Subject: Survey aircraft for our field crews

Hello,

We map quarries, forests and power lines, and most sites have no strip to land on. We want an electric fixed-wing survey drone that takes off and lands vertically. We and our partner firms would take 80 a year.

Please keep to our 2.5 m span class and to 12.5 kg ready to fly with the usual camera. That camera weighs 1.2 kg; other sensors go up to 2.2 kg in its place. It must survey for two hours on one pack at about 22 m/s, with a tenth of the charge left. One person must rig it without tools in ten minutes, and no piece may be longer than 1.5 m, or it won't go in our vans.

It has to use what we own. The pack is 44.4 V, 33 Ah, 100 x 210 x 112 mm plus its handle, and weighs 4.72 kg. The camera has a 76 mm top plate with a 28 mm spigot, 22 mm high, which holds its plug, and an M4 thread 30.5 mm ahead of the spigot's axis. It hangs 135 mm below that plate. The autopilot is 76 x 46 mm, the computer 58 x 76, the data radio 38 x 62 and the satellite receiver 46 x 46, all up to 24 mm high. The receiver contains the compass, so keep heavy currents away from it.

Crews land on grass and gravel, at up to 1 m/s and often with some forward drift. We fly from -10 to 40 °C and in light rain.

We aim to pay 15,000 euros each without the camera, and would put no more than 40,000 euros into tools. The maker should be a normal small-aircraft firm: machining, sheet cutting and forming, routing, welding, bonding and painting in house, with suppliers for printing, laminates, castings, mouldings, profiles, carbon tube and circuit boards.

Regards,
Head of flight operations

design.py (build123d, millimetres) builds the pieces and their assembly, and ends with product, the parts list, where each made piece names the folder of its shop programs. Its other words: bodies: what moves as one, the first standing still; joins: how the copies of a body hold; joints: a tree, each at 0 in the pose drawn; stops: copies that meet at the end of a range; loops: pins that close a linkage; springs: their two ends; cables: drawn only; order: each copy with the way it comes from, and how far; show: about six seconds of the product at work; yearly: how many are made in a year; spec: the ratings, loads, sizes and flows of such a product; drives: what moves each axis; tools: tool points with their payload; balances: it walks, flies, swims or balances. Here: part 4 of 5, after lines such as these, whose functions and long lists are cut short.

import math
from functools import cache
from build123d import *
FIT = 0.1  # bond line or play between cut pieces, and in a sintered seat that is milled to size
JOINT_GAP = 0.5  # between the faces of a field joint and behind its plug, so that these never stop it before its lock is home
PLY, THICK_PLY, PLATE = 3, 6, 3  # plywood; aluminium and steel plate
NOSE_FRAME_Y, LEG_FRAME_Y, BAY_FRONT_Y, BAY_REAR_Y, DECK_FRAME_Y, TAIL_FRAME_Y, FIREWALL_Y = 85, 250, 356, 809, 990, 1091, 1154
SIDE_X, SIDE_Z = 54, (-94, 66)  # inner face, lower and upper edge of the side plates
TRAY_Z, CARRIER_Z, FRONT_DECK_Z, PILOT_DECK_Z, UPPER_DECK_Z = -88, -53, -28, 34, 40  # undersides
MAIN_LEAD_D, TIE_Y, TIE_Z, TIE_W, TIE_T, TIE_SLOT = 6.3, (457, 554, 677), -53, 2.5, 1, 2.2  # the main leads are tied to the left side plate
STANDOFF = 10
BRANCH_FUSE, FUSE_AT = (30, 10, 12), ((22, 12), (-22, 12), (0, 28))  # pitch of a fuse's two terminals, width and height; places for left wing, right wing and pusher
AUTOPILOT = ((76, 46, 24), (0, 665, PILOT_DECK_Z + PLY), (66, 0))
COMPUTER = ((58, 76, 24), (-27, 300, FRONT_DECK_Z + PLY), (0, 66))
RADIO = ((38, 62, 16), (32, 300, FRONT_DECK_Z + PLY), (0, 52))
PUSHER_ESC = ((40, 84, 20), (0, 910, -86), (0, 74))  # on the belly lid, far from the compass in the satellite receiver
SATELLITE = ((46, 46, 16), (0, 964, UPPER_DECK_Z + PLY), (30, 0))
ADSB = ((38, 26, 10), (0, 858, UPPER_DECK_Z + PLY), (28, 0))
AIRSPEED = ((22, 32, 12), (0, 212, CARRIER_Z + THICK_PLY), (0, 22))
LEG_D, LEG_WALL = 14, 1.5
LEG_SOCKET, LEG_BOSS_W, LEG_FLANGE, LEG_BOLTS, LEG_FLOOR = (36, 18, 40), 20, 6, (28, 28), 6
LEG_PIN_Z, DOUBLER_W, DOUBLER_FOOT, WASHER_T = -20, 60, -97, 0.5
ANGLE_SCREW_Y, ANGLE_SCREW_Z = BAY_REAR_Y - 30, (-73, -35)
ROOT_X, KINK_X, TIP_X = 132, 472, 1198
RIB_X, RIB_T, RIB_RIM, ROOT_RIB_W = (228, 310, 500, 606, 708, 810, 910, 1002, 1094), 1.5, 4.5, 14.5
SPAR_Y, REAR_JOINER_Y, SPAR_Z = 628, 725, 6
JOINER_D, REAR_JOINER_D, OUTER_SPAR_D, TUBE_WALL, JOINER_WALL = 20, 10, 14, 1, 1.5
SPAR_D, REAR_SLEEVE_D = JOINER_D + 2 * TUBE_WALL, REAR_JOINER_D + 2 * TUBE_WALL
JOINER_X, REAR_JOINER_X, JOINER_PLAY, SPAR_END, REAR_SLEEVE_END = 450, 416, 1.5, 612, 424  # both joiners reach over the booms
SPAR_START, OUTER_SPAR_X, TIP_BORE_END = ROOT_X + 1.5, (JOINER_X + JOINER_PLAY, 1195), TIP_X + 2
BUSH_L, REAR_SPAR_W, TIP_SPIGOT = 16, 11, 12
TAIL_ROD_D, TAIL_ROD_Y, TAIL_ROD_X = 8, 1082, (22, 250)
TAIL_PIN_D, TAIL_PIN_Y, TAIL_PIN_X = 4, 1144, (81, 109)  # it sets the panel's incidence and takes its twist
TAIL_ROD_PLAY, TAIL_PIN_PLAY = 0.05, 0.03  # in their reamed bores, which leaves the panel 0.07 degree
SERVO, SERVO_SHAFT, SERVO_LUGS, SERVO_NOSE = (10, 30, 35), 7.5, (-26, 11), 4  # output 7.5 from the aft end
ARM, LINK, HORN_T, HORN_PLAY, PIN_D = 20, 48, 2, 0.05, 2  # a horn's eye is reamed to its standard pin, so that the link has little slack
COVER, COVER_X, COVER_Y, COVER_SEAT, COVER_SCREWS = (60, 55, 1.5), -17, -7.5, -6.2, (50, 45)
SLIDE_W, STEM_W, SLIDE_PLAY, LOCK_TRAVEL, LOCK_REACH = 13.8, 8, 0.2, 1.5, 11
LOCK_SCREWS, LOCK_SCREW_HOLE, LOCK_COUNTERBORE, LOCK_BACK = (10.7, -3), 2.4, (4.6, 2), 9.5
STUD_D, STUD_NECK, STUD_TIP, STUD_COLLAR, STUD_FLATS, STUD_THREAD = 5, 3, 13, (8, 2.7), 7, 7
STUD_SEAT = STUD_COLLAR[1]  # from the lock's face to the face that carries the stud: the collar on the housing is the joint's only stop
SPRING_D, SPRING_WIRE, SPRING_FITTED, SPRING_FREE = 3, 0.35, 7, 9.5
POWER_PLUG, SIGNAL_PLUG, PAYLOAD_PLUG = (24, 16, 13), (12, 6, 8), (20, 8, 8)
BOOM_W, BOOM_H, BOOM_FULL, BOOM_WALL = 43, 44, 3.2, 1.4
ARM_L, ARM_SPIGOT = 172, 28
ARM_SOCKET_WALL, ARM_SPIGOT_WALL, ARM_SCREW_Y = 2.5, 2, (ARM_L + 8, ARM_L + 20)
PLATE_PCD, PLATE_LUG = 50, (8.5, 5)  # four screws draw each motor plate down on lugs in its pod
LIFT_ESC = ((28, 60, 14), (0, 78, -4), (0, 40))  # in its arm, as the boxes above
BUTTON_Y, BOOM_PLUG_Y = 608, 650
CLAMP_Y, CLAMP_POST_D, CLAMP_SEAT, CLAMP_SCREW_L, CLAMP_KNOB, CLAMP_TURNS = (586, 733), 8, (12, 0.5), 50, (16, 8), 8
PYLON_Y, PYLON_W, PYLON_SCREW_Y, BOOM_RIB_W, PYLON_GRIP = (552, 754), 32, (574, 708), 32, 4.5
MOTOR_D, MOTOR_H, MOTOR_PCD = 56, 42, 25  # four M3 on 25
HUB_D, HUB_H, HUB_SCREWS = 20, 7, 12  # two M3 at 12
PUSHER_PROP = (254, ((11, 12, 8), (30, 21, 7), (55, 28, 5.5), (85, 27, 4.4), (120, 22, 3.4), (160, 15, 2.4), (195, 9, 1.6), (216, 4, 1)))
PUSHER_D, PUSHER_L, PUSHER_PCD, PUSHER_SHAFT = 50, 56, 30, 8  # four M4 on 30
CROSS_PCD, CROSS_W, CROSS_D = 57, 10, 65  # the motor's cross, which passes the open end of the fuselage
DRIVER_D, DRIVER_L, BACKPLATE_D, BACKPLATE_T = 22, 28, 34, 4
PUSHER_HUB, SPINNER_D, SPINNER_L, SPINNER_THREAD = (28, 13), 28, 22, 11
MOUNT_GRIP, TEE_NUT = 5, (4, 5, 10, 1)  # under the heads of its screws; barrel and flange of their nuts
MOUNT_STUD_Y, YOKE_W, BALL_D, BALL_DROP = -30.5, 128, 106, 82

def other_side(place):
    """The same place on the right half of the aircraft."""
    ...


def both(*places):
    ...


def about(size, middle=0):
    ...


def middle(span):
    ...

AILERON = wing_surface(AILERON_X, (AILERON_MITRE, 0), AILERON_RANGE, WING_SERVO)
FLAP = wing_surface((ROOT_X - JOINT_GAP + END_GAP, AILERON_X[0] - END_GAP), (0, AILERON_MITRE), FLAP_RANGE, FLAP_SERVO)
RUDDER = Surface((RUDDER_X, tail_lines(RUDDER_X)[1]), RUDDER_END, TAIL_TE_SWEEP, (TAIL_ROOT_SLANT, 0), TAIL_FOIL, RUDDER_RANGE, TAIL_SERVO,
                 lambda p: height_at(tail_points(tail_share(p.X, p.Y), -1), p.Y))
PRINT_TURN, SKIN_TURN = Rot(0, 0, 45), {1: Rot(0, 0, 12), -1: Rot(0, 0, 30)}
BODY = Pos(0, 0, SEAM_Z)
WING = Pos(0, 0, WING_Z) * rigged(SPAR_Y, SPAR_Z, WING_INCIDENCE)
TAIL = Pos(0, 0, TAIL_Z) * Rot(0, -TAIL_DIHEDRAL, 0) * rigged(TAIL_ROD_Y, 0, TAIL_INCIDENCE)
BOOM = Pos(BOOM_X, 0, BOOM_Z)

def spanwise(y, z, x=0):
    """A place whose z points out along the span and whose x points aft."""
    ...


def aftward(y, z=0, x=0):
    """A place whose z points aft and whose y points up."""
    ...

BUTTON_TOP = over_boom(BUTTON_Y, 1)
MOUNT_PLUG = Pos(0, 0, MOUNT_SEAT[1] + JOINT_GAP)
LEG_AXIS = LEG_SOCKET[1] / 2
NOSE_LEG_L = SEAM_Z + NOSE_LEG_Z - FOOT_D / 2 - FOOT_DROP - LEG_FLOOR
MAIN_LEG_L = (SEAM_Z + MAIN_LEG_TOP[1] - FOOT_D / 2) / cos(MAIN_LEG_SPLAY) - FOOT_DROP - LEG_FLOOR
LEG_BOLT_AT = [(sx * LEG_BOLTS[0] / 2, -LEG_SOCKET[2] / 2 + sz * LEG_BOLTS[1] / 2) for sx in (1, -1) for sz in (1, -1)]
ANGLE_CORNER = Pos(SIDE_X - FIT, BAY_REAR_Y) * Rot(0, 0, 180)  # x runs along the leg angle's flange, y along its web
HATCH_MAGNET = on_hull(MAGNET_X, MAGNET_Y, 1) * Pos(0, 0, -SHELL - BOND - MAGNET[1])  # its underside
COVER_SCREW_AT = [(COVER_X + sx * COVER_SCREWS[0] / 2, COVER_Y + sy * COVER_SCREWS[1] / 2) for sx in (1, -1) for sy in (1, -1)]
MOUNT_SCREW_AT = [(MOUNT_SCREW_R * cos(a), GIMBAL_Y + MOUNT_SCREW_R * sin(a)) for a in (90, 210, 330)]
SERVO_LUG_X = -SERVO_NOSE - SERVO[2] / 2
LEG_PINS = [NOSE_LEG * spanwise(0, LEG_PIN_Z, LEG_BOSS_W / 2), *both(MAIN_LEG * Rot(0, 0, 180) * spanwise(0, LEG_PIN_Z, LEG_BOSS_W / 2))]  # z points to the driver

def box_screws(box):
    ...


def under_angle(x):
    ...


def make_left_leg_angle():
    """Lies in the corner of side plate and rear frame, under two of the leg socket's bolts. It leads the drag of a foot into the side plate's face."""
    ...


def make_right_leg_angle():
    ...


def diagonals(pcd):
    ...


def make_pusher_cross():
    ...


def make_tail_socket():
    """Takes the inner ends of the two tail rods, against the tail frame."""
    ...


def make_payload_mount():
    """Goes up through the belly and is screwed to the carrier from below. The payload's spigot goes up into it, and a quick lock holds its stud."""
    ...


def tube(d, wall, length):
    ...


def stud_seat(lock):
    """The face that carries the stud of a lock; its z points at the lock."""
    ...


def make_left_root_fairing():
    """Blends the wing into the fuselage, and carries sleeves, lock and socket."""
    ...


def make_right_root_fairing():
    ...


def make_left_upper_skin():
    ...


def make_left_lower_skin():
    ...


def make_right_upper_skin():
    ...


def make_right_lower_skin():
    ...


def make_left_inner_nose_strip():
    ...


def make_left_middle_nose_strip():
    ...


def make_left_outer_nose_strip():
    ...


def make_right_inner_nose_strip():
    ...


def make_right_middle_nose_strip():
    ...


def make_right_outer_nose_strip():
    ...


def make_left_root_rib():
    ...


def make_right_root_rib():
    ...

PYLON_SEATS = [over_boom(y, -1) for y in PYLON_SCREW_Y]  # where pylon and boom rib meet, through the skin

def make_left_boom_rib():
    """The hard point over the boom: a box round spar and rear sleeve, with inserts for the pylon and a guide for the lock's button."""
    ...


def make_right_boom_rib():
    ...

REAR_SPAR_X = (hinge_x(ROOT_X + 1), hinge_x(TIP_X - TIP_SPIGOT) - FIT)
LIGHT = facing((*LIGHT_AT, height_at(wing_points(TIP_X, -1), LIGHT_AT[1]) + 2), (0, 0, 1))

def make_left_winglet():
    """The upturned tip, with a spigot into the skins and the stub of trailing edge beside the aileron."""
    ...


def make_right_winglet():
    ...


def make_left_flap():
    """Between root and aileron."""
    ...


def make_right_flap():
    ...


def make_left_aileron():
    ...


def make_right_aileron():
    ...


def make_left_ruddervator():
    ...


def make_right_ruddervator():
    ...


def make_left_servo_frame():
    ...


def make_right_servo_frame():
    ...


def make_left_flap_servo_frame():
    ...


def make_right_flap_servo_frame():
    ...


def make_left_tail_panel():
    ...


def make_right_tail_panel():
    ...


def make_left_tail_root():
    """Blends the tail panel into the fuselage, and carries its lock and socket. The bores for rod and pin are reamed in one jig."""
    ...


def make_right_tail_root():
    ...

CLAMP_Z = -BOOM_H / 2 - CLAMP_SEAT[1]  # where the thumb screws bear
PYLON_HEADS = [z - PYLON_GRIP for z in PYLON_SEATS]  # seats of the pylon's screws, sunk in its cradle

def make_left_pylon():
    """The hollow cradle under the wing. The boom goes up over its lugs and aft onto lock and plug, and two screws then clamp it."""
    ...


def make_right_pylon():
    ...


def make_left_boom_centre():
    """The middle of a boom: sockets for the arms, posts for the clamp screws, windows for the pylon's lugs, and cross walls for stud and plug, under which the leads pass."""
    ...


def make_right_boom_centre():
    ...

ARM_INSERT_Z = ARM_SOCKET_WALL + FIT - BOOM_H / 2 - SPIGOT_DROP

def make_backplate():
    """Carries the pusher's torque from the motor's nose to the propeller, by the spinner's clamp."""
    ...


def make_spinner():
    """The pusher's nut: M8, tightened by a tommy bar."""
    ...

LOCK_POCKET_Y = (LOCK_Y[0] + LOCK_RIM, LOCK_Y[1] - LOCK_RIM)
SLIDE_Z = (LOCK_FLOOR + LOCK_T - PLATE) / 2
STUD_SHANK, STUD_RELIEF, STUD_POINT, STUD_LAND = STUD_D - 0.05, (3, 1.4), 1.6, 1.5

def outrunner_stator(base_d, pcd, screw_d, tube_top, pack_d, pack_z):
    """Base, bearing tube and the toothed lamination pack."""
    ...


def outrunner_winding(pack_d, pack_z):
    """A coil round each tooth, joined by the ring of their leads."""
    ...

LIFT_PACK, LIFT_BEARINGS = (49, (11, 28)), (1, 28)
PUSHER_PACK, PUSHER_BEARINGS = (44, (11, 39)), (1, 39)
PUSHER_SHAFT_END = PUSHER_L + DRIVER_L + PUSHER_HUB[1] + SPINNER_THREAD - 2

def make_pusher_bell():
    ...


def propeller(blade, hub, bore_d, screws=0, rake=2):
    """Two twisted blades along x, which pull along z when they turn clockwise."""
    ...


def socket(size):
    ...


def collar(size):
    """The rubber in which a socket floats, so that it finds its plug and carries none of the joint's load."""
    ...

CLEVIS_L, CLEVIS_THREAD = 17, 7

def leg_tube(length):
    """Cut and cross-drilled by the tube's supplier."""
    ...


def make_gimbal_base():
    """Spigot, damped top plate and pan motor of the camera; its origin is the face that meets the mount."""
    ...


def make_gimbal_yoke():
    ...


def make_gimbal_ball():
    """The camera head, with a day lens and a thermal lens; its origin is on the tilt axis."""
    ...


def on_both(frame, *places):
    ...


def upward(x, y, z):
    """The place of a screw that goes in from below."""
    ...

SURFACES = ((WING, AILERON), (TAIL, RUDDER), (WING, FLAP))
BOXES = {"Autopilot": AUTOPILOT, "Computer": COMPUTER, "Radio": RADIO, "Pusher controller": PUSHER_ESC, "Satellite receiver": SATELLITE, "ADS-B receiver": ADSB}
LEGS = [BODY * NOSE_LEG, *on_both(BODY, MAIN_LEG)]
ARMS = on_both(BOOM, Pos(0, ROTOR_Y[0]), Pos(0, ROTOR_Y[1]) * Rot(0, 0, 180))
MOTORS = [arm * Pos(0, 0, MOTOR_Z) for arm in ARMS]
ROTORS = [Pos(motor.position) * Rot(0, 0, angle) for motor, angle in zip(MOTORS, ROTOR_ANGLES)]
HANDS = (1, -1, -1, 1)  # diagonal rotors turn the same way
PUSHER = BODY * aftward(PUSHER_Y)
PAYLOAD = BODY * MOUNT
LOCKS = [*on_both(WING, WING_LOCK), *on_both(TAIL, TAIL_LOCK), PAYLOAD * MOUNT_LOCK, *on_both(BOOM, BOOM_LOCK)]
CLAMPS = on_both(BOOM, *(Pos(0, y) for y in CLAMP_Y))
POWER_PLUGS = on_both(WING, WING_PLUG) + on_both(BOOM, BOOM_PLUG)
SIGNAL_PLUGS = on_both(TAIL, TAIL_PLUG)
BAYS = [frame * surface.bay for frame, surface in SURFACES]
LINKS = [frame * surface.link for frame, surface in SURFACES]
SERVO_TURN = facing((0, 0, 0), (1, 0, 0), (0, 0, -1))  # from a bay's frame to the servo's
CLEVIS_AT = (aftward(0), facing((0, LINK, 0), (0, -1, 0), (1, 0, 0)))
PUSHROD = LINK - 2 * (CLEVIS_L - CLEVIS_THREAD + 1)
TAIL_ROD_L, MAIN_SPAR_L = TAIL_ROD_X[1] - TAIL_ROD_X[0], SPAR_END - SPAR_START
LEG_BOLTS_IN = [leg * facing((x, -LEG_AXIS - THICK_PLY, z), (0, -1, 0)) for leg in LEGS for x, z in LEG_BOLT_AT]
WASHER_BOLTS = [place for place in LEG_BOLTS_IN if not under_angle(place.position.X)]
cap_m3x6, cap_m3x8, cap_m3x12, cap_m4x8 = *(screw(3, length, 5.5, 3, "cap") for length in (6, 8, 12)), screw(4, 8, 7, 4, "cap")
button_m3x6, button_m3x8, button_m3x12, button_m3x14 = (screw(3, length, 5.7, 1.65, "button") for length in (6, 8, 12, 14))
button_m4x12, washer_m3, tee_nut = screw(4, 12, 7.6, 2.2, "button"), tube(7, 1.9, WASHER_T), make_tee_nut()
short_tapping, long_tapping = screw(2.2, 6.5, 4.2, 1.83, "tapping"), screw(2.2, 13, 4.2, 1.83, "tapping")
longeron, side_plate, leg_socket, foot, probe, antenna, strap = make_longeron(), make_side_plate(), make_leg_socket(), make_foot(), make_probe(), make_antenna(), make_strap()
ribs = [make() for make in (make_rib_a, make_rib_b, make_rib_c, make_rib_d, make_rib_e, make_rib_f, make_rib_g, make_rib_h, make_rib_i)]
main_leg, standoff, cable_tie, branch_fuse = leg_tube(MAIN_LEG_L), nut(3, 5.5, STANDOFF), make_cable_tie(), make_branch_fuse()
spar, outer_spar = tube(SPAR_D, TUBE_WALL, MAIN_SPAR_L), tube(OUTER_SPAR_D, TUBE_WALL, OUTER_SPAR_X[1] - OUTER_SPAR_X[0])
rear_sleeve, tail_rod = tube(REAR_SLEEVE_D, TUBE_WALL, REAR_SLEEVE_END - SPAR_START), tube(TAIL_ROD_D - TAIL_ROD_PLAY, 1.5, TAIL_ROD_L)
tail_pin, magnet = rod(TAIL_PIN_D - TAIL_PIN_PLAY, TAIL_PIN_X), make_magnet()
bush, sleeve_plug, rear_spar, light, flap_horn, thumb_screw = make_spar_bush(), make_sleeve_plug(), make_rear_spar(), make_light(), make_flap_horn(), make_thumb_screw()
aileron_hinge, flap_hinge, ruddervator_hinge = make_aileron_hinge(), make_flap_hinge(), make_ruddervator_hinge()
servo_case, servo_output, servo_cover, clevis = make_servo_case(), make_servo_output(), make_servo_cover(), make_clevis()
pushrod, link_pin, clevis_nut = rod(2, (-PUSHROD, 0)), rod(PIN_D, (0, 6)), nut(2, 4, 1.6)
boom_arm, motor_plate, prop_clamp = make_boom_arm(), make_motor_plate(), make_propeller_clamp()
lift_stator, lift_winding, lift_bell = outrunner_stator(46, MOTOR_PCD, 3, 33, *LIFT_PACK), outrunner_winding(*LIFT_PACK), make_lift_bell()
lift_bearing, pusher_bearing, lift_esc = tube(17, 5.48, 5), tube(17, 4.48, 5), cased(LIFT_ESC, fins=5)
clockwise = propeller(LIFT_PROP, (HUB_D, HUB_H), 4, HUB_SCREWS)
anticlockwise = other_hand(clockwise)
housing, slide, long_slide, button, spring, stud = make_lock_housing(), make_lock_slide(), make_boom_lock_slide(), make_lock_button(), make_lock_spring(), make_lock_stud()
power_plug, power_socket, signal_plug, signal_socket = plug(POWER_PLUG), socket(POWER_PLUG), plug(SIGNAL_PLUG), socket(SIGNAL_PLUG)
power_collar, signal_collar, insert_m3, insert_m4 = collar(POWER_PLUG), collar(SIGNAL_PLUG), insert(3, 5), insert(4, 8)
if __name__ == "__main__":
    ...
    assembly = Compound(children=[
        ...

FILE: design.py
        *[place * washer_m3 for place in WASHER_BOLTS],  # Socket washer
        *[place * Pos(0, 0, WASHER_T) * button_m3x12 for place in WASHER_BOLTS],  # Socket screw
        BODY * ANGLE_CORNER * make_left_leg_angle(),  # Left leg angle-1
        other_side(BODY * ANGLE_CORNER) * make_right_leg_angle(),  # Right leg angle-1
        *[place * Pos(0, 0, PLATE) * button_m3x14 for place in LEG_BOLTS_IN if under_angle(place.position.X)],  # Angle bolt
        *[place * washer_m3 for place in on_both(BODY, *(spanwise(ANGLE_SCREW_Y, z, SIDE_X + PLY) for z in ANGLE_SCREW_Z))],  # Angle washer
        *[place * button_m3x8 for place in on_both(BODY, *(spanwise(ANGLE_SCREW_Y, z, SIDE_X + PLY + WASHER_T) for z in ANGLE_SCREW_Z))],  # Angle screw
        *[BODY * pin * button_m3x8 for pin in LEG_PINS],  # Leg screw
        LEGS[0] * upward(0, 0, -LEG_FLOOR) * leg_tube(NOSE_LEG_L),  # Nose leg-1
        *[leg * upward(0, 0, -LEG_FLOOR) * main_leg for leg in LEGS[1:]],  # Main leg
        *[leg * Pos(0, 0, -LEG_FLOOR - length) * foot for leg, length in zip(LEGS, (NOSE_LEG_L, MAIN_LEG_L, MAIN_LEG_L))],  # Foot
        BODY * make_tail_socket(),  # Tail socket-1
        PAYLOAD * make_payload_mount(),  # Payload mount-1
        *[BODY * Pos(x, y, CARRIER_Z + THICK_PLY) * tee_nut for x, y in MOUNT_SCREW_AT],  # Mount nut
        *[BODY * upward(x, y, CARRIER_Z - MOUNT_GRIP) * cap_m3x12 for x, y in MOUNT_SCREW_AT],  # Mount screw
        PAYLOAD * MOUNT_PLUG * socket(PAYLOAD_PLUG),  # Payload socket-1
        PAYLOAD * MOUNT_PLUG * collar(PAYLOAD_PLUG),  # Payload collar-1
        PAYLOAD * make_gimbal_base(),  # Gimbal base-1
        PAYLOAD * make_gimbal_yoke(),  # Gimbal yoke-1
        PAYLOAD * Pos(0, 0, -BALL_DROP) * make_gimbal_ball(),  # Camera head-1
        PUSHER * outrunner_stator(44, PUSHER_PCD, 4, 44, *PUSHER_PACK),  # Pusher stator-1
        PUSHER * outrunner_winding(*PUSHER_PACK),  # Pusher winding-1
        *[PUSHER * Pos(0, 0, z) * pusher_bearing for z in PUSHER_BEARINGS],  # Pusher bearing
        PUSHER * make_pusher_bell(),  # Pusher bell-1
        *[PUSHER * upward(x, y, -PLATE) * cap_m4x8 for x, y in diagonals(PUSHER_PCD)],  # Pusher screw
        PUSHER * Pos(0, 0, -PLATE) * make_pusher_cross(),  # Pusher cross-1
        *[PUSHER * Pos(x, y) * cap_m3x6 for x, y in diagonals(CROSS_PCD)],  # Cross screw
        PUSHER * Pos(0, 0, PUSHER_L) * make_backplate(),  # Backplate-1
        PUSHER * Pos(0, 0, PUSHER_L + DRIVER_L) * Rot(0, 0, 90) * propeller(PUSHER_PROP, PUSHER_HUB, PUSHER_SHAFT, rake=4),  # Pusher propeller-1
        PUSHER * Pos(0, 0, PUSHER_L + DRIVER_L + PUSHER_HUB[1]) * make_spinner(),  # Spinner-1
        WING * PRINT_TURN.inverse() * make_left_root_fairing(),  # Left root fairing-1
        WING * PRINT_TURN * make_right_root_fairing(),  # Right root fairing-1
        WING * spanwise(SPAR_Y, SPAR_Z, JOINT_GAP - ROOT_X) * tube(SPAR_D, TUBE_WALL, 2 * (ROOT_X - JOINT_GAP)),  # Spar sleeve-1
        WING * spanwise(REAR_JOINER_Y, SPAR_Z, JOINT_GAP - ROOT_X) * tube(REAR_SLEEVE_D, TUBE_WALL, 2 * (ROOT_X - JOINT_GAP)),  # Rear sleeve-1
        WING * spanwise(SPAR_Y, SPAR_Z, -JOINER_X) * tube(JOINER_D - FIT, JOINER_WALL, 2 * JOINER_X),  # Main joiner-1
        WING * spanwise(REAR_JOINER_Y, SPAR_Z, -REAR_JOINER_X) * tube(REAR_JOINER_D - FIT, 1, 2 * REAR_JOINER_X),  # Rear joiner-1
        WING * SKIN_TURN[1].inverse() * make_left_upper_skin(),  # Left upper skin-1
        WING * SKIN_TURN[1] * make_right_upper_skin(),  # Right upper skin-1
        WING * SKIN_TURN[-1].inverse() * make_left_lower_skin(),  # Left lower skin-1
        WING * SKIN_TURN[-1] * make_right_lower_skin(),  # Right lower skin-1
        WING * PRINT_TURN.inverse() * make_left_inner_nose_strip(),  # Left inner nose strip-1
        WING * PRINT_TURN * make_right_inner_nose_strip(),  # Right inner nose strip-1
        WING * PRINT_TURN.inverse() * make_left_middle_nose_strip(),  # Left middle nose strip-1
        WING * PRINT_TURN * make_right_middle_nose_strip(),  # Right middle nose strip-1
        WING * PRINT_TURN.inverse() * make_left_outer_nose_strip(),  # Left outer nose strip-1
        WING * PRINT_TURN * make_right_outer_nose_strip(),  # Right outer nose strip-1
        WING * make_left_root_rib(),  # Left root rib-1
        WING * make_right_root_rib(),  # Right root rib-1
        WING * make_left_boom_rib(),  # Left boom rib-1
        WING * make_right_boom_rib(),  # Right boom rib-1
        *[place * ribs[0] for place in on_both(WING, Pos(RIB_X[0], 0))],  # Rib A
        *[place * ribs[1] for place in on_both(WING, Pos(RIB_X[1], 0))],  # Rib B
        *[place * ribs[2] for place in on_both(WING, Pos(RIB_X[2], 0))],  # Rib C
        *[place * ribs[3] for place in on_both(WING, Pos(RIB_X[3], 0))],  # Rib D
        *[place * ribs[4] for place in on_both(WING, Pos(RIB_X[4], 0))],  # Rib E
        *[place * ribs[5] for place in on_both(WING, Pos(RIB_X[5], 0))],  # Rib F
        *[place * ribs[6] for place in on_both(WING, Pos(RIB_X[6], 0))],  # Rib G
        *[place * ribs[7] for place in on_both(WING, Pos(RIB_X[7], 0))],  # Rib H
        *[place * ribs[8] for place in on_both(WING, Pos(RIB_X[8], 0))],  # Rib I
        *[place * spar for place in on_both(WING, spanwise(SPAR_Y, SPAR_Z, SPAR_START))],  # Main spar
        *[place * outer_spar for place in on_both(WING, spanwise(SPAR_Y, SPAR_Z, OUTER_SPAR_X[0]))],  # Outer spar
        *[place * bush for place in on_both(WING, *(spanwise(SPAR_Y, SPAR_Z, x) for x in (OUTER_SPAR_X[0], SPAR_END - BUSH_L)))],  # Spar bush
        *[place * rear_sleeve for place in on_both(WING, spanwise(REAR_JOINER_Y, SPAR_Z, SPAR_START))],  # Wing sleeve
        *[place * sleeve_plug for place in on_both(WING, spanwise(REAR_JOINER_Y, SPAR_Z, REAR_SLEEVE_END))],  # Sleeve plug
        *[place * rear_spar for place in on_both(WING, AILERON.frame * Pos(middle(REAR_SPAR_X), 0))],  # Rear spar
        WING * FLAP.frame * make_left_flap(),  # Left flap-1
        other_side(WING * FLAP.frame) * make_right_flap(),  # Right flap-1
        *[place * flap_horn for place in on_both(WING, FLAP.frame * Pos(FLAP.horn_x, 0))],  # Flap horn
        *[place * flap_hinge for place in on_both(WING, FLAP.frame * FLAP.cloth)],  # Flap hinge
        WING * make_left_flap_servo_frame(),  # Left flap servo frame-1
        WING * make_right_flap_servo_frame(),  # Right flap servo frame-1
        WING * make_left_winglet(),  # Left winglet-1
        WING * make_right_winglet(),  # Right winglet-1
        WING * LIGHT * light,  # Red light-1
        other_side(WING * LIGHT) * light,  # Green light-1
        WING * make_left_servo_frame(),  # Left servo frame-1
        WING * make_right_servo_frame(),  # Right servo frame-1
        WING * AILERON.frame * PRINT_TURN.inverse() * make_left_aileron(),  # Left aileron-1
        other_side(WING * AILERON.frame * PRINT_TURN.inverse()) * make_right_aileron(),  # Right aileron-1
        *[place * aileron_hinge for place in on_both(WING, AILERON.frame * AILERON.cloth)],  # Aileron hinge
        TAIL * make_left_tail_root(),  # Left tail root-1
        other_side(TAIL) * make_right_tail_root(),  # Right tail root-1
        TAIL * make_left_tail_panel(),  # Left tail panel-1
        other_side(TAIL) * make_right_tail_panel(),  # Right tail panel-1
        *[place * tail_rod for place in on_both(TAIL, spanwise(TAIL_ROD_Y, 0, TAIL_ROD_X[0]))],  # Tail rod
        *[place * tail_pin for place in on_both(TAIL, spanwise(TAIL_PIN_Y, 0))],  # Tail pin
        TAIL * RUDDER.frame * make_left_ruddervator(),  # Left ruddervator-1
        other_side(TAIL * RUDDER.frame) * make_right_ruddervator(),  # Right ruddervator-1
        *[place * ruddervator_hinge for place in on_both(TAIL, RUDDER.frame * RUDDER.cloth)],  # Ruddervator hinge
        *[place * servo_case for bay in BAYS for place in on_both(bay, SERVO_TURN)],  # Servo
        *[place * servo_output for frame, s in SURFACES for place in on_both(frame, s.frame * s.shaft * spanwise(0, 0))],  # Servo arm
        *[place * short_tapping for bay in BAYS for y in SERVO_LUGS for place in on_both(bay, upward(SERVO_LUG_X, y, -1))],  # Servo screw
        *[place * Pos(0, 0, COVER_SEAT * way - COVER[2] / 2 * way) * servo_cover for bay in BAYS for place, way in ((bay, 1), (other_side(bay) * Rot(0, 180, 0), -1))],  # Servo cover
        *[place * short_tapping for bay in BAYS for x, y in COVER_SCREW_AT for place in on_both(bay, upward(x, y, COVER_SEAT - COVER[2]))],  # Cover screw
        *[place * clevis for link in LINKS for end in CLEVIS_AT for place in on_both(link, end)],  # Clevis
        *[place * clevis_nut for link in LINKS for end in CLEVIS_AT for place in on_both(link, end * Pos(0, 0, CLEVIS_L))],  # Clevis nut
        *[place * pushrod for link in LINKS for place in on_both(link, aftward((LINK + PUSHROD) / 2))],  # Pushrod
        *[place * link_pin for link in LINKS for y in (0, LINK) for place in on_both(link, spanwise(y, 0, -3))],  # Link pin
        BOOM * make_left_pylon(),  # Left pylon-1
        other_side(BOOM) * make_right_pylon(),  # Right pylon-1
        *[place * button_m4x12 for y, z in zip(PYLON_SCREW_Y, PYLON_HEADS) for place in on_both(BOOM, upward(0, y, z))],  # Pylon screw
        *[place * insert_m4 for y, z in zip(PYLON_SCREW_Y, PYLON_SEATS) for place in on_both(BOOM, upward(0, y, z))],  # Pylon insert
        *[clamp * upward(0, 0, BOOM_H / 2 + FIT) * insert_m4 for clamp in CLAMPS],  # Clamp insert
        *[clamp * upward(0, 0, CLAMP_Z) * thumb_screw for clamp in CLAMPS],  # Boom clamp screw
        BOOM * make_left_boom_centre(),  # Left boom centre-1
        other_side(BOOM) * make_right_boom_centre(),  # Right boom centre-1
        *[arm * boom_arm for arm in ARMS],  # Boom arm
        *[arm * upward(0, y, ARM_INSERT_Z) * insert_m3 for y in ARM_SCREW_Y for arm in ARMS],  # Arm insert
        *[arm * upward(0, y, -BOOM_H / 2) * button_m3x8 for y in ARM_SCREW_Y for arm in ARMS],  # Arm screw
        *[arm * Pos(LIFT_ESC[1]) * lift_esc for arm in ARMS],  # Lift controller
        *[arm * upward(x, y, z - PLY) * button_m3x8 for x, y, z in box_screws(LIFT_ESC) for arm in ARMS],  # Controller screw
        *[motor * Pos(0, 0, -PLATE) * motor_plate for motor in MOTORS],  # Motor plate
        *[motor * upward(x, y, -PLATE - PLATE_LUG[1]) * button_m3x8 for x, y in diagonals(PLATE_PCD) for motor in MOTORS],  # Plate screw
        *[motor * lift_stator for motor in MOTORS],  # Lift stator
        *[motor * lift_winding for motor in MOTORS],  # Lift winding
        *[motor * Pos(0, 0, z) * lift_bearing for z in LIFT_BEARINGS for motor in MOTORS],  # Lift bearing
        *[motor * upward(x, y, -PLATE) * cap_m3x8 for x, y in diagonals(MOTOR_PCD) for motor in MOTORS],  # Motor screw
        *[rotor * lift_bell for rotor in ROTORS],  # Lift bell
        *[rotor * Pos(0, 0, MOTOR_H) * anticlockwise for rotor, hand in zip(ROTORS, HANDS) if hand > 0],  # Anticlockwise propeller
        *[rotor * Pos(0, 0, MOTOR_H) * clockwise for rotor, hand in zip(ROTORS, HANDS) if hand < 0],  # Clockwise propeller
        *[rotor * Pos(0, 0, MOTOR_H + HUB_H) * prop_clamp for rotor in ROTORS],  # Propeller clamp
        *[rotor * Pos(x, 0, MOTOR_H + HUB_H + 1.5) * button_m3x14 for x in about(HUB_SCREWS) for rotor in ROTORS],  # Propeller screw
        *[lock * housing for lock in LOCKS],  # Lock housing
        *[lock * Pos(0, 0, SLIDE_Z) * slide for lock in LOCKS[:5]],  # Lock slide
        *[lock * Pos(0, 0, SLIDE_Z) * long_slide for lock in LOCKS[5:]],  # Boom lock slide
        *[place * button for place in on_both(BOOM, Pos(0, BUTTON_Y, BUTTON_TOP))],  # Lock button
        *[lock * aftward(LOCK_POCKET_Y[0], SLIDE_Z + PLATE / 2) * spring for lock in LOCKS],  # Lock spring
        *[lock * upward(x, LOCK_SCREWS[1], LOCK_COUNTERBORE[1]) * long_tapping for x in (LOCK_SCREWS[0], -LOCK_SCREWS[0]) for lock in LOCKS],  # Lock screw
        *[place * stud for place in LOCKS],  # Lock stud
        *[stud_seat(place) * insert_m4 for place in LOCKS[:4] + LOCKS[5:]],  # Stud insert
        *[place * power_plug for place in POWER_PLUGS],  # Power plug
        *[place * power_socket for place in POWER_PLUGS],  # Power socket
        *[place * power_collar for place in POWER_PLUGS],  # Power collar
        *[place * signal_plug for place in SIGNAL_PLUGS],  # Tail plug
        *[place * signal_socket for place in SIGNAL_PLUGS],  # Tail receptacle
        *[place * signal_collar for place in SIGNAL_PLUGS],  # Tail collar
    ])


# ---------------------------------------------------------------- the product

WHITE, BLACK, GREY, CARBON, ALUMINIUM = "white paint", "black plastic", "dark grey plastic", "#1c1d20 plastic", "aluminium"
SIDES = ((1, "Left", "left", 1), (2, "Right", "right", -1))  # number of the copy, names, sign of x
ROTOR_NAMES = ("front left", "front right", "rear left", "rear right")
PROPS = ("Anticlockwise propeller-1", "Clockwise propeller-1", "Clockwise propeller-2", "Anticlockwise propeller-2")
CONTROLS = [(f"{side} {kind}", f"{side} {host}", f"{kind.capitalize()} hinge-{k}") for kind, host in (("aileron", "wing"), ("ruddervator", "tail"), ("flap", "wing")) for k, _, side, _ in SIDES]
LOCK_NAMES = ("left wing", "right wing", "left tail", "right tail", "payload", "left boom", "right boom")
LOCK_HOSTS = ("frame",) * 5 + ("left wing", "right wing")
SLIDES = [*(f"Lock slide-{k}" for k in range(1, 6)), "Boom lock slide-1", "Boom lock slide-2"]
RIBS, NOSE_STRIPS = [f"Rib {letter}" for letter in "ABCDEFGHI"], [f"{part} nose strip" for part in ("inner", "middle", "outer")]


def copies(name, first, count, step=1):
    return [f"{name}-{first + k * step}" for k in range(count)]


def at(place, *point):
    return [round(v, 3) for v in (place * Pos(*point) if point else place).position]


def way(place, *direction):
    return [round(v, 6) for v in (place * Pos(*direction)).position - place.position]


def made(material, finish, *names):
    return {name: {"folder": name.lower().replace(" ", "_"), "material": material, "finish": finish} for name in names}


def handed(*names):
    return [f"{side} {name}" for name in names for side in ("Left", "Right")]


def bought(name, grams, finish, material="plastic", threads=()):
    return {"bought": name, "grams": grams, "finish": finish, "material": material, **({"threads": list(threads)} if threads else {})}


def standard(size, *names, finish="stainless steel"):
    return {name: {"bought": size, "finish": finish} for name in names}


def thread(d, start, end, male=False):
    return {"male": male, "d": d, "pitch": {2: 0.4, 3: 0.5, 4: 0.7, 8: 1.25}[d], "from": list(start), "to": list(end)}

def carbon_tube(d, wall, length, made_how=""):
    return bought(f"carbon fibre tube {d} x {d - 2 * wall:g}, {length:.0f} long{made_how}", round(math.pi * (d - wall) * wall * length * 0.00155), CARBON, "carbon fibre")


def sleeve_tube(d, length):
    return carbon_tube(d, TUBE_WALL, length, f", mandrel bore {d - 2 * TUBE_WALL} H9")


def joiner_tube(d, wall, length):
    return carbon_tube(d, wall, length, f", ground to {d - FIT:g} h9")


def boxed(box, label, grams, finish, material="plastic"):
    return bought(label, grams, finish, material, [thread(3, (x, y, 0), (x, y, 6.5)) for x, y in zip(*map(about, box[2]))])


def base_threads(pcd, d):
    return [thread(d, (x, y, 0), (x, y, 6)) for x, y in diagonals(pcd)]


LIFT_MOTOR, PUSHER_MOTOR = "outrunner motor 540 rpm/V, stator 49 x 17, 44.4 V 3500 W", "outrunner motor 230 rpm/V, 44.4 V 2500 W"
LIFT_BLADES = "solid carbon propeller 11 x 7, wide blade, rated 17,000 rpm"
WING_SERVO_UNIT, GIMBAL = "wing servo 10 mm with serial bus, 6 V 7 W, 1.0 N m", "gimbal camera with pan and tilt servo motor and slip ring, 12 V 15 W"
POWER_PAIR, SIGNAL_PAIR, MAIN_PAIR = "blind-mate connector, 2 x 60 A, 130 A for a minute, and 6 signals", "blind-mate connector, 3 x 3 A", "anti-spark connector, 2 x 150 A, 280 A for a minute"
PAYLOAD_PAIR, FLOATING = "blind-mate connector, 10 x 3 A", ", socket floating in a rubber collar"

pieces = {
    **made("ASA", WHITE, "Upper shell", "Lower shell", "Hatch", *handed("upper skin", "lower skin"), "Servo cover"),
    **made("ASA", WHITE, *handed("flap")),
    **made("ASA", "white plastic", "Hatch bow", "Rear spar", *RIBS),
    **made("PA12", WHITE, "Deck cover", "Belly lid", "Boom arm", "Payload mount", "Flap horn", *handed("root fairing", "winglet", "aileron", "tail root", "tail panel", "ruddervator", "pylon", "boom centre")),
    **made("PA12", "white plastic", "Hatch rim", "Hatch tongue", "Hatch catch", "Deck rim", "Belly rim", "Battery sled", "Tail socket", "Spar bush", "Sleeve plug",
           *handed("antenna seat", "root rib", "boom rib", "servo frame", "flap servo frame", *NOSE_STRIPS)),
    **made("PA12", "grey paint", "Lock button"),
    **made("plywood", "plywood", "Longeron", "Nose frame", "Leg frame", "Bay front frame", "Bay rear frame", "Deck frame", "Tail frame", "Side plate", "Battery tray",
           "Payload carrier", "Front deck", "Upper deck", "Autopilot deck", "Leg doubler"),  # varnished, but for the bond faces
    **made("fabric", "#c9c9c4 fabric", "Aileron hinge", "Flap hinge", "Ruddervator hinge"),
    **made("aluminium 6061-T6", ALUMINIUM, "Firewall", "Leg tie", "Pusher cross", "Motor plate", "Propeller clamp", "Probe sleeve", "Backplate", "Lock housing", *handed("leg angle")),
    **made("aluminium 6061-T6", "black anodised aluminium", "Leg socket", "Spinner"),
    **made("stainless steel 304", "stainless steel", "Lock slide", "Boom lock slide", "Lock spring"),
    **made("stainless steel 303", "stainless steel", "Lock stud"),
    **made("FR4", "green plastic", "Distribution board"),
    "Spar sleeve": sleeve_tube(SPAR_D, 2 * (ROOT_X - JOINT_GAP)),
    "Rear sleeve": sleeve_tube(REAR_SLEEVE_D, 2 * (ROOT_X - JOINT_GAP)),
    "Main joiner": joiner_tube(JOINER_D, JOINER_WALL, 2 * JOINER_X),
    "Rear joiner": joiner_tube(REAR_JOINER_D, 1, 2 * REAR_JOINER_X),
    "Main spar": sleeve_tube(SPAR_D, MAIN_SPAR_L),
    "Outer spar": carbon_tube(OUTER_SPAR_D, TUBE_WALL, OUTER_SPAR_X[1] - OUTER_SPAR_X[0]),
    "Wing sleeve": sleeve_tube(REAR_SLEEVE_D, REAR_SLEEVE_END - SPAR_START),
    "Tail rod": carbon_tube(TAIL_ROD_D, 1.5, TAIL_ROD_L, f", ground to {TAIL_ROD_D - TAIL_ROD_PLAY:g} h8"),
    "Tail pin": bought(f"carbon fibre rod {TAIL_PIN_D}, {TAIL_PIN_X[1] - TAIL_PIN_X[0]} long, ground to {TAIL_PIN_D - TAIL_PIN_PLAY:g} h8", 0.5, CARBON, "carbon fibre"),
    "Nose leg": carbon_tube(LEG_D, LEG_WALL, NOSE_LEG_L),
    "Main leg": carbon_tube(LEG_D, LEG_WALL, MAIN_LEG_L),
    "Foot": bought("landing foot for 14 mm tube, 44 mm ball of cellular polyurethane, 15 N/mm", 17, "black rubber", "foam"),
    "Lift stator": bought(LIFT_MOTOR, 103, "#3a3a3c steel", "steel", base_threads(MOTOR_PCD, 3)),
    "Lift winding": bought(LIFT_MOTOR, 57, "brass", "copper"),
    "Lift bearing": bought(LIFT_MOTOR, 6, "steel", "steel"),
    "Lift bell": bought(LIFT_MOTOR, 85, "#45433f paint", "aluminium", [thread(3, (x, 0, MOTOR_H), (x, 0, MOTOR_H - 6)) for x in about(HUB_SCREWS)]),
    "Pusher stator": bought(PUSHER_MOTOR, 150, "#3a3a3c steel", "steel", base_threads(PUSHER_PCD, 4)),
    "Pusher winding": bought(PUSHER_MOTOR, 90, "copper", "copper"),
    "Pusher bearing": bought(PUSHER_MOTOR, 6, "steel", "steel"),
    "Pusher bell": bought(PUSHER_MOTOR, 150, "black paint", "aluminium", [thread(PUSHER_SHAFT, (0, 0, PUSHER_SHAFT_END), (0, 0, PUSHER_SHAFT_END - 12), male=True)]),
    "Anticlockwise propeller": bought(LIFT_BLADES + ", anticlockwise", 25, "#3b3d42 plastic", "carbon fibre"),
    "Clockwise propeller": bought(LIFT_BLADES + ", clockwise", 25, "#3b3d42 plastic", "carbon fibre"),
    "Pusher propeller": bought("carbon pusher propeller 17 x 10", 45, CARBON, "carbon fibre"),
    "Lift controller": boxed(LIFT_ESC, "brushless controller 80 A, 50.4 V, potted in a finned case, with bullet plugs", 62, "#55575c paint", "aluminium"),
    "Pusher controller": boxed(PUSHER_ESC, "brushless controller 115 A, 50.4 V, potted in a finned case, with bullet plugs", 130, "black paint"),
    "Autopilot": boxed(AUTOPILOT, "autopilot with three inertial units and two supply inputs, 5 V 4 W", 85, "#d9641e plastic"),
    "Computer": boxed(COMPUTER, "onboard computer, 12 V 10 W", 110, "black paint"),
    "Radio": boxed(RADIO, "encrypted data radio, 12 V 6 W", 50, ALUMINIUM),
    "Satellite receiver": boxed(SATELLITE, "differential satellite receiver with compass, sealed, 5 V 1 W", 40, BLACK),
    "ADS-B receiver": boxed(ADSB, "ADS-B receiver, 5 V 0.3 W", 10, GREY),
    "Airspeed sensor": boxed(AIRSPEED, "differential pressure sensor, 5 V 0.1 W", 8, BLACK),
    "Battery": bought("lithium-ion battery 44.4 V 33 Ah, self-heating, with handle, 250 A fuse, protection board and thermistor", 4720, "#24466e plastic"),
    "Battery strap": bought("hook-and-loop strap 20 x 600", 9, "black fabric", "fabric"),
    "Cable tie": bought("cable tie 2.5 x 100", 0.2, BLACK, "nylon"),
    "Branch fuse": bought("bolted strip fuse 125 A, 58 V, opens within 3 s at 375 A, on two press-fit terminals", 14, BLACK),
    "Main socket": bought(MAIN_PAIR, 18, "#d9a11e plastic"),
    "Main plug": bought(MAIN_PAIR, 20, "#d9a11e plastic"),
    "Power plug": bought(POWER_PAIR + ", plug", 11, BLACK),
    "Power socket": bought(POWER_PAIR + FLOATING, 8, BLACK),
    "Power collar": bought(POWER_PAIR + FLOATING, 1.2, "black rubber", "rubber"),
    "Tail plug": bought(SIGNAL_PAIR + ", plug", 1.2, BLACK),
    "Tail receptacle": bought(SIGNAL_PAIR + FLOATING, 1, BLACK),
    "Tail collar": bought(SIGNAL_PAIR + FLOATING, 0.4, "black rubber", "rubber"),
    "Payload socket": bought(PAYLOAD_PAIR + FLOATING, 2, BLACK),
    "Payload collar": bought(PAYLOAD_PAIR + FLOATING, 0.6, "black rubber", "rubber"),
    "Arming switch": bought("arming switch, lit push button 7 mm, 5 V", 2, "red plastic"),
    "Antenna": bought("stub antenna", 2, BLACK),
    "Pitot probe": bought("pitot-static probe, 4 mm tip on a 6 mm shank", 6, ALUMINIUM, "aluminium"),
    "Green light": bought("navigation light, green LED 12 V 0.5 W", 1, "green plastic"),
    "Red light": bought("navigation light, red LED 12 V 0.5 W", 1, "red plastic"),
    "Servo": bought(WING_SERVO_UNIT, 26, "#8c1f1f paint", "aluminium"),
    "Servo arm": bought(WING_SERVO_UNIT, 2, ALUMINIUM, "aluminium"),
    "Clevis": bought("clevis M2", 0.7, ALUMINIUM, "aluminium", [thread(2, (0, 0, CLEVIS_L), (0, 0, CLEVIS_L - CLEVIS_THREAD))]),
    "Gimbal base": bought(GIMBAL, 190, BLACK, "aluminium", [thread(4, (0, MOUNT_STUD_Y, 0), (0, MOUNT_STUD_Y, -8))]),
    "Gimbal yoke": bought(GIMBAL, 290, BLACK),
    "Camera head": bought(GIMBAL, 720, GREY),
    "Standoff": bought("hexagon standoff M3 x 10, female", 0.6, ALUMINIUM, "aluminium", [thread(3, (0, 0, 0), (0, 0, STANDOFF))]),
    "Mount nut": bought("pronged tee nut M3", 0.8, "zinc steel", "steel", [thread(3, (0, 0, -TEE_NUT[1]), (0, 0, TEE_NUT[3]))]),
    "Boom clamp screw": bought(f"knurled thumb screw M4 x {CLAMP_SCREW_L}, steel with a plastic knob and a nylon locking patch", 6, BLACK, "stainless steel",
                               [thread(4, (0, 0, 20 - CLAMP_SCREW_L), (0, 0, -CLAMP_SCREW_L), male=True)]),
    **standard("ISO7380 M3x6", "Board screw"),
    **standard("ISO7380 M3x8", "Tray screw", "Case screw", "Leg screw", "Belly screw", "Arm screw", "Controller screw", "Plate screw", "Angle screw"),
    **standard("ISO7380 M3x12", "Socket screw", "Sensor screw"),
    **standard("ISO7089 M3", "Socket washer", "Angle washer"),
    **standard("ISO7380 M3x14", "Deck screw", finish=WHITE),
    **standard("ISO7380 M3x14", "Propeller screw", "Angle bolt"),
    **standard("ISO7380 M4x12", "Pylon screw"),
    **standard("ISO4762 M3x6", "Cross screw"),
    **standard("ISO4762 M3x8", "Motor screw"),
    **standard("ISO4762 M3x12", "Mount screw"),
    **standard("ISO4762 M4x8", "Pusher screw"),
    **standard("TAPPING 2.2x6.5", "Servo screw", "Cover screw"),
    **standard("TAPPING 2.2x13", "Lock screw"),
    **standard("INSERT M3x5", "Small insert", "Belly insert", "Arm insert", finish="brass"),
    **standard("INSERT M4x8", "Pylon insert", "Clamp insert", "Stud insert", finish="brass"),
    **standard(f"ROD M2x{PUSHROD}", "Pushrod"),
    **standard("ISO4032 M2", "Clevis nut"),
    **standard(f"ISO2338 {PIN_D}x6", "Link pin"),
    **standard("MAGNET 6x3", "Hatch magnet", "Rim magnet", finish="nickel"),
}
pieces["Boom arm"]["inside"] = "dark grey paint"
pieces["Lock stud"]["threads"] = [thread(4, (0, 0, -STUD_SEAT - STUD_RELIEF[1]), (0, 0, -STUD_SEAT - STUD_THREAD), male=True)]
pieces["Spinner"]["threads"] = [thread(PUSHER_SHAFT, (0, 0, 0), (0, 0, SPINNER_THREAD))]
pieces["Leg socket"]["threads"] = [thread(3, (x, -LEG_AXIS, z), (x, LEG_FLANGE - LEG_AXIS, z)) for x, z in LEG_BOLT_AT]
pieces["Leg socket"]["threads"] += [thread(3, (x, 0, LEG_PIN_Z), (bore_x, 0, LEG_PIN_Z)) for x, bore_x in zip(about(LEG_BOSS_W), about(LEG_D))]
for _, Side, _, sign in SIDES:
    pieces[f"{Side} leg angle"]["threads"] = [thread(3, *((sign * x, BAY_REAR_Y - ANGLE_SCREW_Y, z) for x in (0, PLATE))) for z in ANGLE_SCREW_Z]
pieces["Firewall"]["threads"] = [thread(3, (x, y, 0), (x, y, -PLATE)) for x, y in diagonals(CROSS_PCD)]
pieces["Motor plate"]["threads"] = [thread(3, (x, y, 0), (x, y, PLATE)) for x, y in diagonals(PLATE_PCD)]

bodies, joins, joints, stops, loops, springs, drives = {"frame": []}, [], [], [], [], [], []


def glue(piece, *others):
    joins.extend([piece, other, "glue"] for other in others)


def put(names, direction=None, travel=40, **more):
    names = [names] if isinstance(names, str) else list(names)
    return {"put": names, **({"from": list(direction), "travel": travel} if direction else {}), **more}


def group(name, steps, direction=None, travel=40, **more):
    return [{"group": name, "steps": steps}, put("@" + name, direction, travel, **more)]


def names_in(steps):
    return [name for step in steps for name in (names_in(step["steps"]) if "group" in step else step["put"]) if name[0] != "@"]


def joint(name, kind, on, place, axis, **more):
    joints.append({"name": name, "type": kind, "on": on, "moves": name, "at": at(place), "axis": way(place, *axis), **more})


UP, DOWN, FRONT, AFT = (0, 0, 1), (0, 0, -1), (0, -1, 0), (0, 1, 0)


def lock_steps(k):
    """Fits lock k, from the face of its joint. A boom's long slide goes up through the wing first."""
    lock, name, slide = LOCKS[k - 1], LOCK_NAMES[k - 1] + " lock", SLIDES[k - 1]
    out, housing, spring = way(lock, 0, 0, -1), f"Lock housing-{k}", f"Lock spring-{k}"
    bodies[name] = [slide] + [f"Lock button-{k - 5}"] * (k > 5)
    joint(name, "slide", LOCK_HOSTS[k - 1], lock * Pos(0, 0, SLIDE_Z + PLATE / 2), (0, -1, 0), range=[0, LOCK_TRAVEL])
    stops.extend({"joint": name, "at": end, "between": [slide, housing]} for end in (0, LOCK_TRAVEL))
    ends = [at(lock, 0, LOCK_POCKET_Y[0] + length, SLIDE_Z + PLATE / 2) for length in (0, SPRING_FITTED)]
    springs.append({"copy": spring, "from": [LOCK_HOSTS[k - 1], ends[0]], "to": [name, ends[1]]})
    screws = put(copies("Lock screw", k, 2, 7), out, 14)
    if k > 5:
        glue(slide, f"Lock button-{k - 5}")
        return [put(slide, DOWN, 90), put(f"Lock button-{k - 5}", UP, 10), put(spring, out, 10), put(housing, out, 10), screws]
    return [*group(name, [put(housing), put(slide, way(lock, 0, 0, 1), 10), put(spring, way(lock, 0, 0, 1), 10)], out, 20), screws]


def stud_steps(k, host):
    """Sets the insert for stud k and screws the stud in."""
    insert_name, out = f"Stud insert-{k - (k > 5)}", way(LOCKS[k - 1], 0, 0, 1)
    joins.append([insert_name, host, "press"])
    return [put(insert_name, out, 9), put(f"Lock stud-{k}", out, 8)]


def locking(k):
    """What a lock's slide does as its stud goes in."""
    return {name: [v * LOCK_TRAVEL * 0.8 for v in way(LOCKS[k - 1], 0, -1, 0)] for name in bodies[LOCK_NAMES[k - 1] + " lock"]}


def field_joint(k, on, place, axis, travel, screws=()):
    name = LOCK_NAMES[k - 1]
    joint(name, "slide", on, place, axis, range=[0, travel], after={**dict.fromkeys(screws, 360 * CLAMP_TURNS), name + " lock": LOCK_TRAVEL}, comes_out=True, holds_by=[f"Lock stud-{k}", SLIDES[k - 1]])


def surface_steps(n):
    """Hinges control surface n, and fits its servo, cover and link."""
    (name, host, cloth), (frame, surface), right = CONTROLS[n - 1], SURFACES[(n - 1) // 2], n % 2 == 0
    side = other_side if right else lambda place: place
    first = (n - 1) // 2 * 4 + 1 + right
    flap_copy, (clevises, nuts, pins) = f"{name.capitalize()}-1", (copies(piece, first, 2, 2) for piece in ("Clevis", "Clevis nut", "Link pin"))
    axis, shaft, bay, link = (side(frame * place) for place in (surface.frame * surface.axis, surface.frame * surface.shaft, surface.bay, surface.link))
    horns = [f"Flap horn-{1 + right}"] * (surface is FLAP)
    bodies.update({name: [flap_copy, *horns], name + " servo": [f"Servo arm-{n}"], name + " link": [f"Pushrod-{n}", *clevises, *nuts, *pins]})
    joint(name, "hinge", host, axis, (1, 0, 0), range=list(surface.travel), flexes=cloth)
    joint(name + " servo", "hinge", host, shaft, (1, 0, 0))  # it turns only as far as the surface, by a parallel link
    joint(name + " link", "hinge", name + " servo", link, (1, 0, 0))
    loops.append({"between": [name + " link", name], "at": at(link, 0, LINK, 0), "axis": way(link, 1, 0, 0)})
    drives.append({"joint": name, "by": [f"Servo-{n}", f"Servo arm-{n}"], "rated": 0.5, "peak": 1.0, "speed": 500})
    glue(flap_copy, cloth, *horns)
    joins.extend([pin, clevis, "press"] for pin, clevis in zip(pins, clevises))
    below, outward = way(bay, 0, 0, -1), way(link, -1 if right else 1, 0, 0)
    return [put(flap_copy, way(side(frame * surface.frame * surface.cloth), 0, 1, 0), 12), *(put(horn_copy, below, 10) for horn_copy in horns), put([f"Servo-{n}", f"Servo arm-{n}"], below, 30),
            put(copies("Servo screw", first, 2, 2), below, 12), put(f"Servo cover-{n}", below, 25), put(copies("Cover screw", (n - 1) // 2 * 8 + 1 + right, 4, 2), below, 8),
            *group(name + " link", [put(f"Pushrod-{n}"), *(put(piece[k], way(link, 0, 2 * k - 1, 0), 10) for piece in (nuts, clevises) for k in (0, 1))], way(link, 0, 0, -1), 12), put(pins, outward, 8)]


def wing_steps(k, Side, side, sign):
    out, inward, up, down = (sign, 0, 0), (-sign, 0, 0), way(WING, *UP), way(WING, *DOWN)
    upper, lower, root, boom_rib, winglet, pylon, *frames = (f"{Side} {name}-1" for name in
                                                             ("upper skin", "lower skin", "root rib", "boom rib", "winglet", "pylon", "servo frame", "flap servo frame"))
    spar, outer, sleeve, rear_spar, *cloths = (f"{name}-{k}" for name in ("Main spar", "Outer spar", "Wing sleeve", "Rear spar", "Aileron hinge", "Flap hinge"))
    ribs, bushes, inserts, light = [f"{name}-{k}" for name in RIBS], copies("Spar bush", k, 2, 2), copies("Pylon insert", k, 2, 2), ("Red light-1", "Green light-1")[k - 1]
    noses, socket_parts, clamp_inserts = [f"{Side} {name}-1" for name in NOSE_STRIPS], [f"Power socket-{k + 2}", f"Power collar-{k + 2}"], copies("Clamp insert", k, 2, 2)
    for skin in (upper, lower):
        glue(skin, root, boom_rib, *ribs, *noses, *frames, rear_spar, winglet)
    glue(upper, lower)
    glue(rear_spar, *cloths)
    glue(spar, boom_rib, *bushes)
    glue(outer, *bushes)
    glue(sleeve, boom_rib, f"Sleeve plug-{k}")
    glue(light, winglet)
    glue(pylon, lower, socket_parts[1])
    glue(f"Power plug-{k}", root)
    joins.extend([name, host, "press"] for names, host in ((inserts, boom_rib), (clamp_inserts, pylon)) for name in names)
    return [*group(f"{side} outer spar", [put(outer), put(bushes[1], inward, 170), put(bushes[0], inward, 30)]), put(spar, inward, 170),
            put(ribs[3], out, 600), put(ribs[2], inward, 380), put(boom_rib, inward, 300), put(inserts, DOWN, 10), put(ribs[1], inward, 190), put(ribs[0], inward, 110), put(root, inward, 20),
            put(sleeve, inward, 300), put(f"Sleeve plug-{k}", out, 10), *(put(rib_copy, out, 500) for rib_copy in ribs[4:]), put(winglet, out, 30), put(lower, down, 30), *(put(nose, up, 30) for nose in noses),
            *(put(frame, path=[way(WING, 0, 4, 6), way(WING, 0, 0, 30)]) for frame in frames), put(rear_spar, up, 20), put(cloths, up, 20),
            put(upper, up, 30), put(light, down, 10), put(f"Power plug-{k}", inward, 15), *stud_steps(k, root),
            *group(f"{side} pylon", [put(pylon), put(clamp_inserts, DOWN, 10), put(socket_parts, path=[[0, -14, 0], [0, 0, -30]])], DOWN, 20), put(copies("Pylon screw", k, 2, 2), DOWN, 25),
            *lock_steps(k + 5), *surface_steps(k + 4), *surface_steps(k)]


def rotor_steps(n):
    """Builds arm n: its controller through the spigot, the motor on its plate, and the propeller."""
    name, arm, inserts = ROTOR_NAMES[n - 1] + " rotor", f"Boom arm-{n}", copies("Arm insert", n, 2, 4)
    bodies[name] = [f"Lift bell-{n}", PROPS[n - 1], f"Propeller clamp-{n}", *copies("Propeller screw", n, 2, 4)]
    joint(name, "hinge", ("left boom", "right boom")[(n - 1) % 2], MOTORS[n - 1] * Pos(0, 0, MOTOR_H / 2), (0, 0, HANDS[n - 1]))
    drives.append({"joint": name, "by": [f"Lift stator-{n}", f"Lift bell-{n}"], "rated": 1.1, "peak": 1.36, "speed": 96000})
    joins.extend([insert_copy, arm, "press"] for insert_copy in inserts)
    motor = [put(f"Motor plate-{n}"), put([f"Lift stator-{n}", f"Lift winding-{n}", *copies("Lift bearing", n, 2, 4), f"Lift bell-{n}"], UP, 10), put(copies("Motor screw", n, 4, 4), DOWN, 10)]
    return [put(arm), put(inserts, DOWN, 8), put(f"Lift controller-{n}", way(ARMS[n - 1], 0, 1, 0), 160), put(copies("Controller screw", n, 2, 4), DOWN, 25),
            *group(f"{name} motor", motor, UP, 15), put(copies("Plate screw", n, 4, 4), DOWN, 40),
            put(PROPS[n - 1], UP, 12), put(f"Propeller clamp-{n}", UP, 6), put(copies("Propeller screw", n, 2, 4), UP, 16)]


def boom_steps(k, Side, side):
    centre = f"{Side} boom centre-1"
    glue(centre, f"Power plug-{k + 2}")
    return [put(centre), put(f"Power plug-{k + 2}", path=[[0, 15, 0], [0, 0, 45]]), *stud_steps(k + 5, centre),
            *group(f"front {side} arm", rotor_steps(k), FRONT, ARM_SPIGOT + 4), *group(f"rear {side} arm", rotor_steps(k + 2), AFT, ARM_SPIGOT + 4),
            put(copies("Arm screw", k, 4, 2), DOWN, 10)]


def tail_steps(k, Side, frame):
    panel, inward = f"{Side} tail panel-1", way(frame, -1, 0, 0)
    glue(panel, f"Tail rod-{k}", f"Tail pin-{k}", f"Tail plug-{k}", f"Ruddervator hinge-{k}")
    cloth = on_both(TAIL, RUDDER.frame * RUDDER.cloth)[k - 1]
    return [put(panel), put(f"Tail rod-{k}", inward, 160), put(f"Tail pin-{k}", inward, 20), put(f"Tail plug-{k}", inward, 15), *stud_steps(k + 2, panel),
            put(f"Ruddervator hinge-{k}", way(cloth, 0, 1, 0), 10), *surface_steps(k + 2)]


def box_steps(name, above=10, below=10):
    """A cased unit, screwed on from below."""
    return [put(f"{name}-1", UP, above), put(copies("Case screw", 2 * list(BOXES).index(name) + 1, 2), DOWN, below)]


def socket_screws(first, count):
    return [put(copies("Socket washer", first, count), FRONT, 5), put(copies("Socket screw", first, count), FRONT, 14)]


def magnet_steps(name, side):
    """Sets the magnets of the hatch from below (side -1), or those of the rim from above."""
    return [put(f"{name}-{k}", way(place, 0, 0, side), 6) for k, place in enumerate(both(HATCH_MAGNET), 1)]


ANGLES, SEATS = ([f"{name}-1" for name in handed(piece)] for piece in ("leg angle", "antenna seat"))
PLATES, LONGERONS, SHELLS = copies("Side plate", 1, 2), copies("Longeron", 1, 2), ["Upper shell-1", "Lower shell-1"]
FRAMES = [f"{name} frame-1" for name in ("Nose", "Leg", "Bay front", "Bay rear", "Deck", "Tail")] + ["Firewall-1"]
for plate_copy in PLATES:
    glue(plate_copy, "Battery tray-1", "Autopilot deck-1", *FRAMES[2:4], "Spar sleeve-1", "Rear sleeve-1")
for longeron_copy in LONGERONS:
    glue(longeron_copy, *FRAMES, *SHELLS)
glue("Upper shell-1", *FRAMES[3:])
glue("Lower shell-1", *FRAMES[1:])
glue("Leg tie-1", "Bay rear frame-1")
for angle_copy, plate_copy in zip(ANGLES, PLATES):
    glue(angle_copy, plate_copy, "Bay rear frame-1")
glue("Battery tray-1", *FRAMES[2:4])
glue("Payload carrier-1", *FRAMES[:2])
glue("Front deck-1", *FRAMES[1:3])
glue("Upper deck-1", *FRAMES[3:5])
glue("Upper shell-1", "Lower shell-1", "Hatch rim-1", "Deck rim-1", *SEATS, *(f"{name}-1" for name in handed("root fairing", "tail root")))
for k, seat_copy in enumerate(SEATS, 1):
    glue(seat_copy, f"Antenna-{k}")
glue("Hatch-1", "Hatch tongue-1", "Hatch catch-1", "Hatch bow-1", *copies("Hatch magnet", 1, 2))
glue("Hatch rim-1", *copies("Rim magnet", 1, 2))
joins += [["Hatch catch-1", "Hatch rim-1", "snap"]] + [[*pair, "magnet"] for pair in zip(copies("Hatch magnet", 1, 2), copies("Rim magnet", 1, 2))]
glue("Leg doubler-1", "Leg frame-1")
glue("Probe sleeve-1", "Nose frame-1", "Pitot probe-1")  # the probe in silicone, so that a bent one pulls out
glue("Payload collar-1", "Payload mount-1")
glue("Battery sled-1", "Battery-1")  # by double-sided foam tape
glue("Tail socket-1", "Tail frame-1")
glue("Main socket-1", "Bay front frame-1")
glue("Lower shell-1", "Arming switch-1", "Belly rim-1")
LEG_COPIES = ["Nose leg-1", "Main leg-1", "Main leg-2"]
for k, leg_copy in enumerate(LEG_COPIES, 1):
    glue(leg_copy, f"Foot-{k}")
joins += [[name, "Deck rim-1", "press"] for name in copies("Small insert", 1, 2)]
joins += [[name, "Belly rim-1", "press"] for name in copies("Belly insert", 1, 2)] + [[name, "Payload carrier-1", "press"] for name in copies("Mount nut", 1, 3)]
joins += [[strap_copy, held, "tie"] for strap_copy in copies("Battery strap", 1, 2) for held in ("Battery-1", "Battery tray-1")]
joins += [[tie_copy, PLATES[0], "tie"] for tie_copy in copies("Cable tie", 1, len(TIE_Y))]
joins += [[name, "Distribution board-1", "press"] for name in copies("Branch fuse", 1, len(FUSE_AT))]

PUSHER_TURNS = ["Pusher bell-1", "Backplate-1", "Pusher propeller-1", "Spinner-1"]
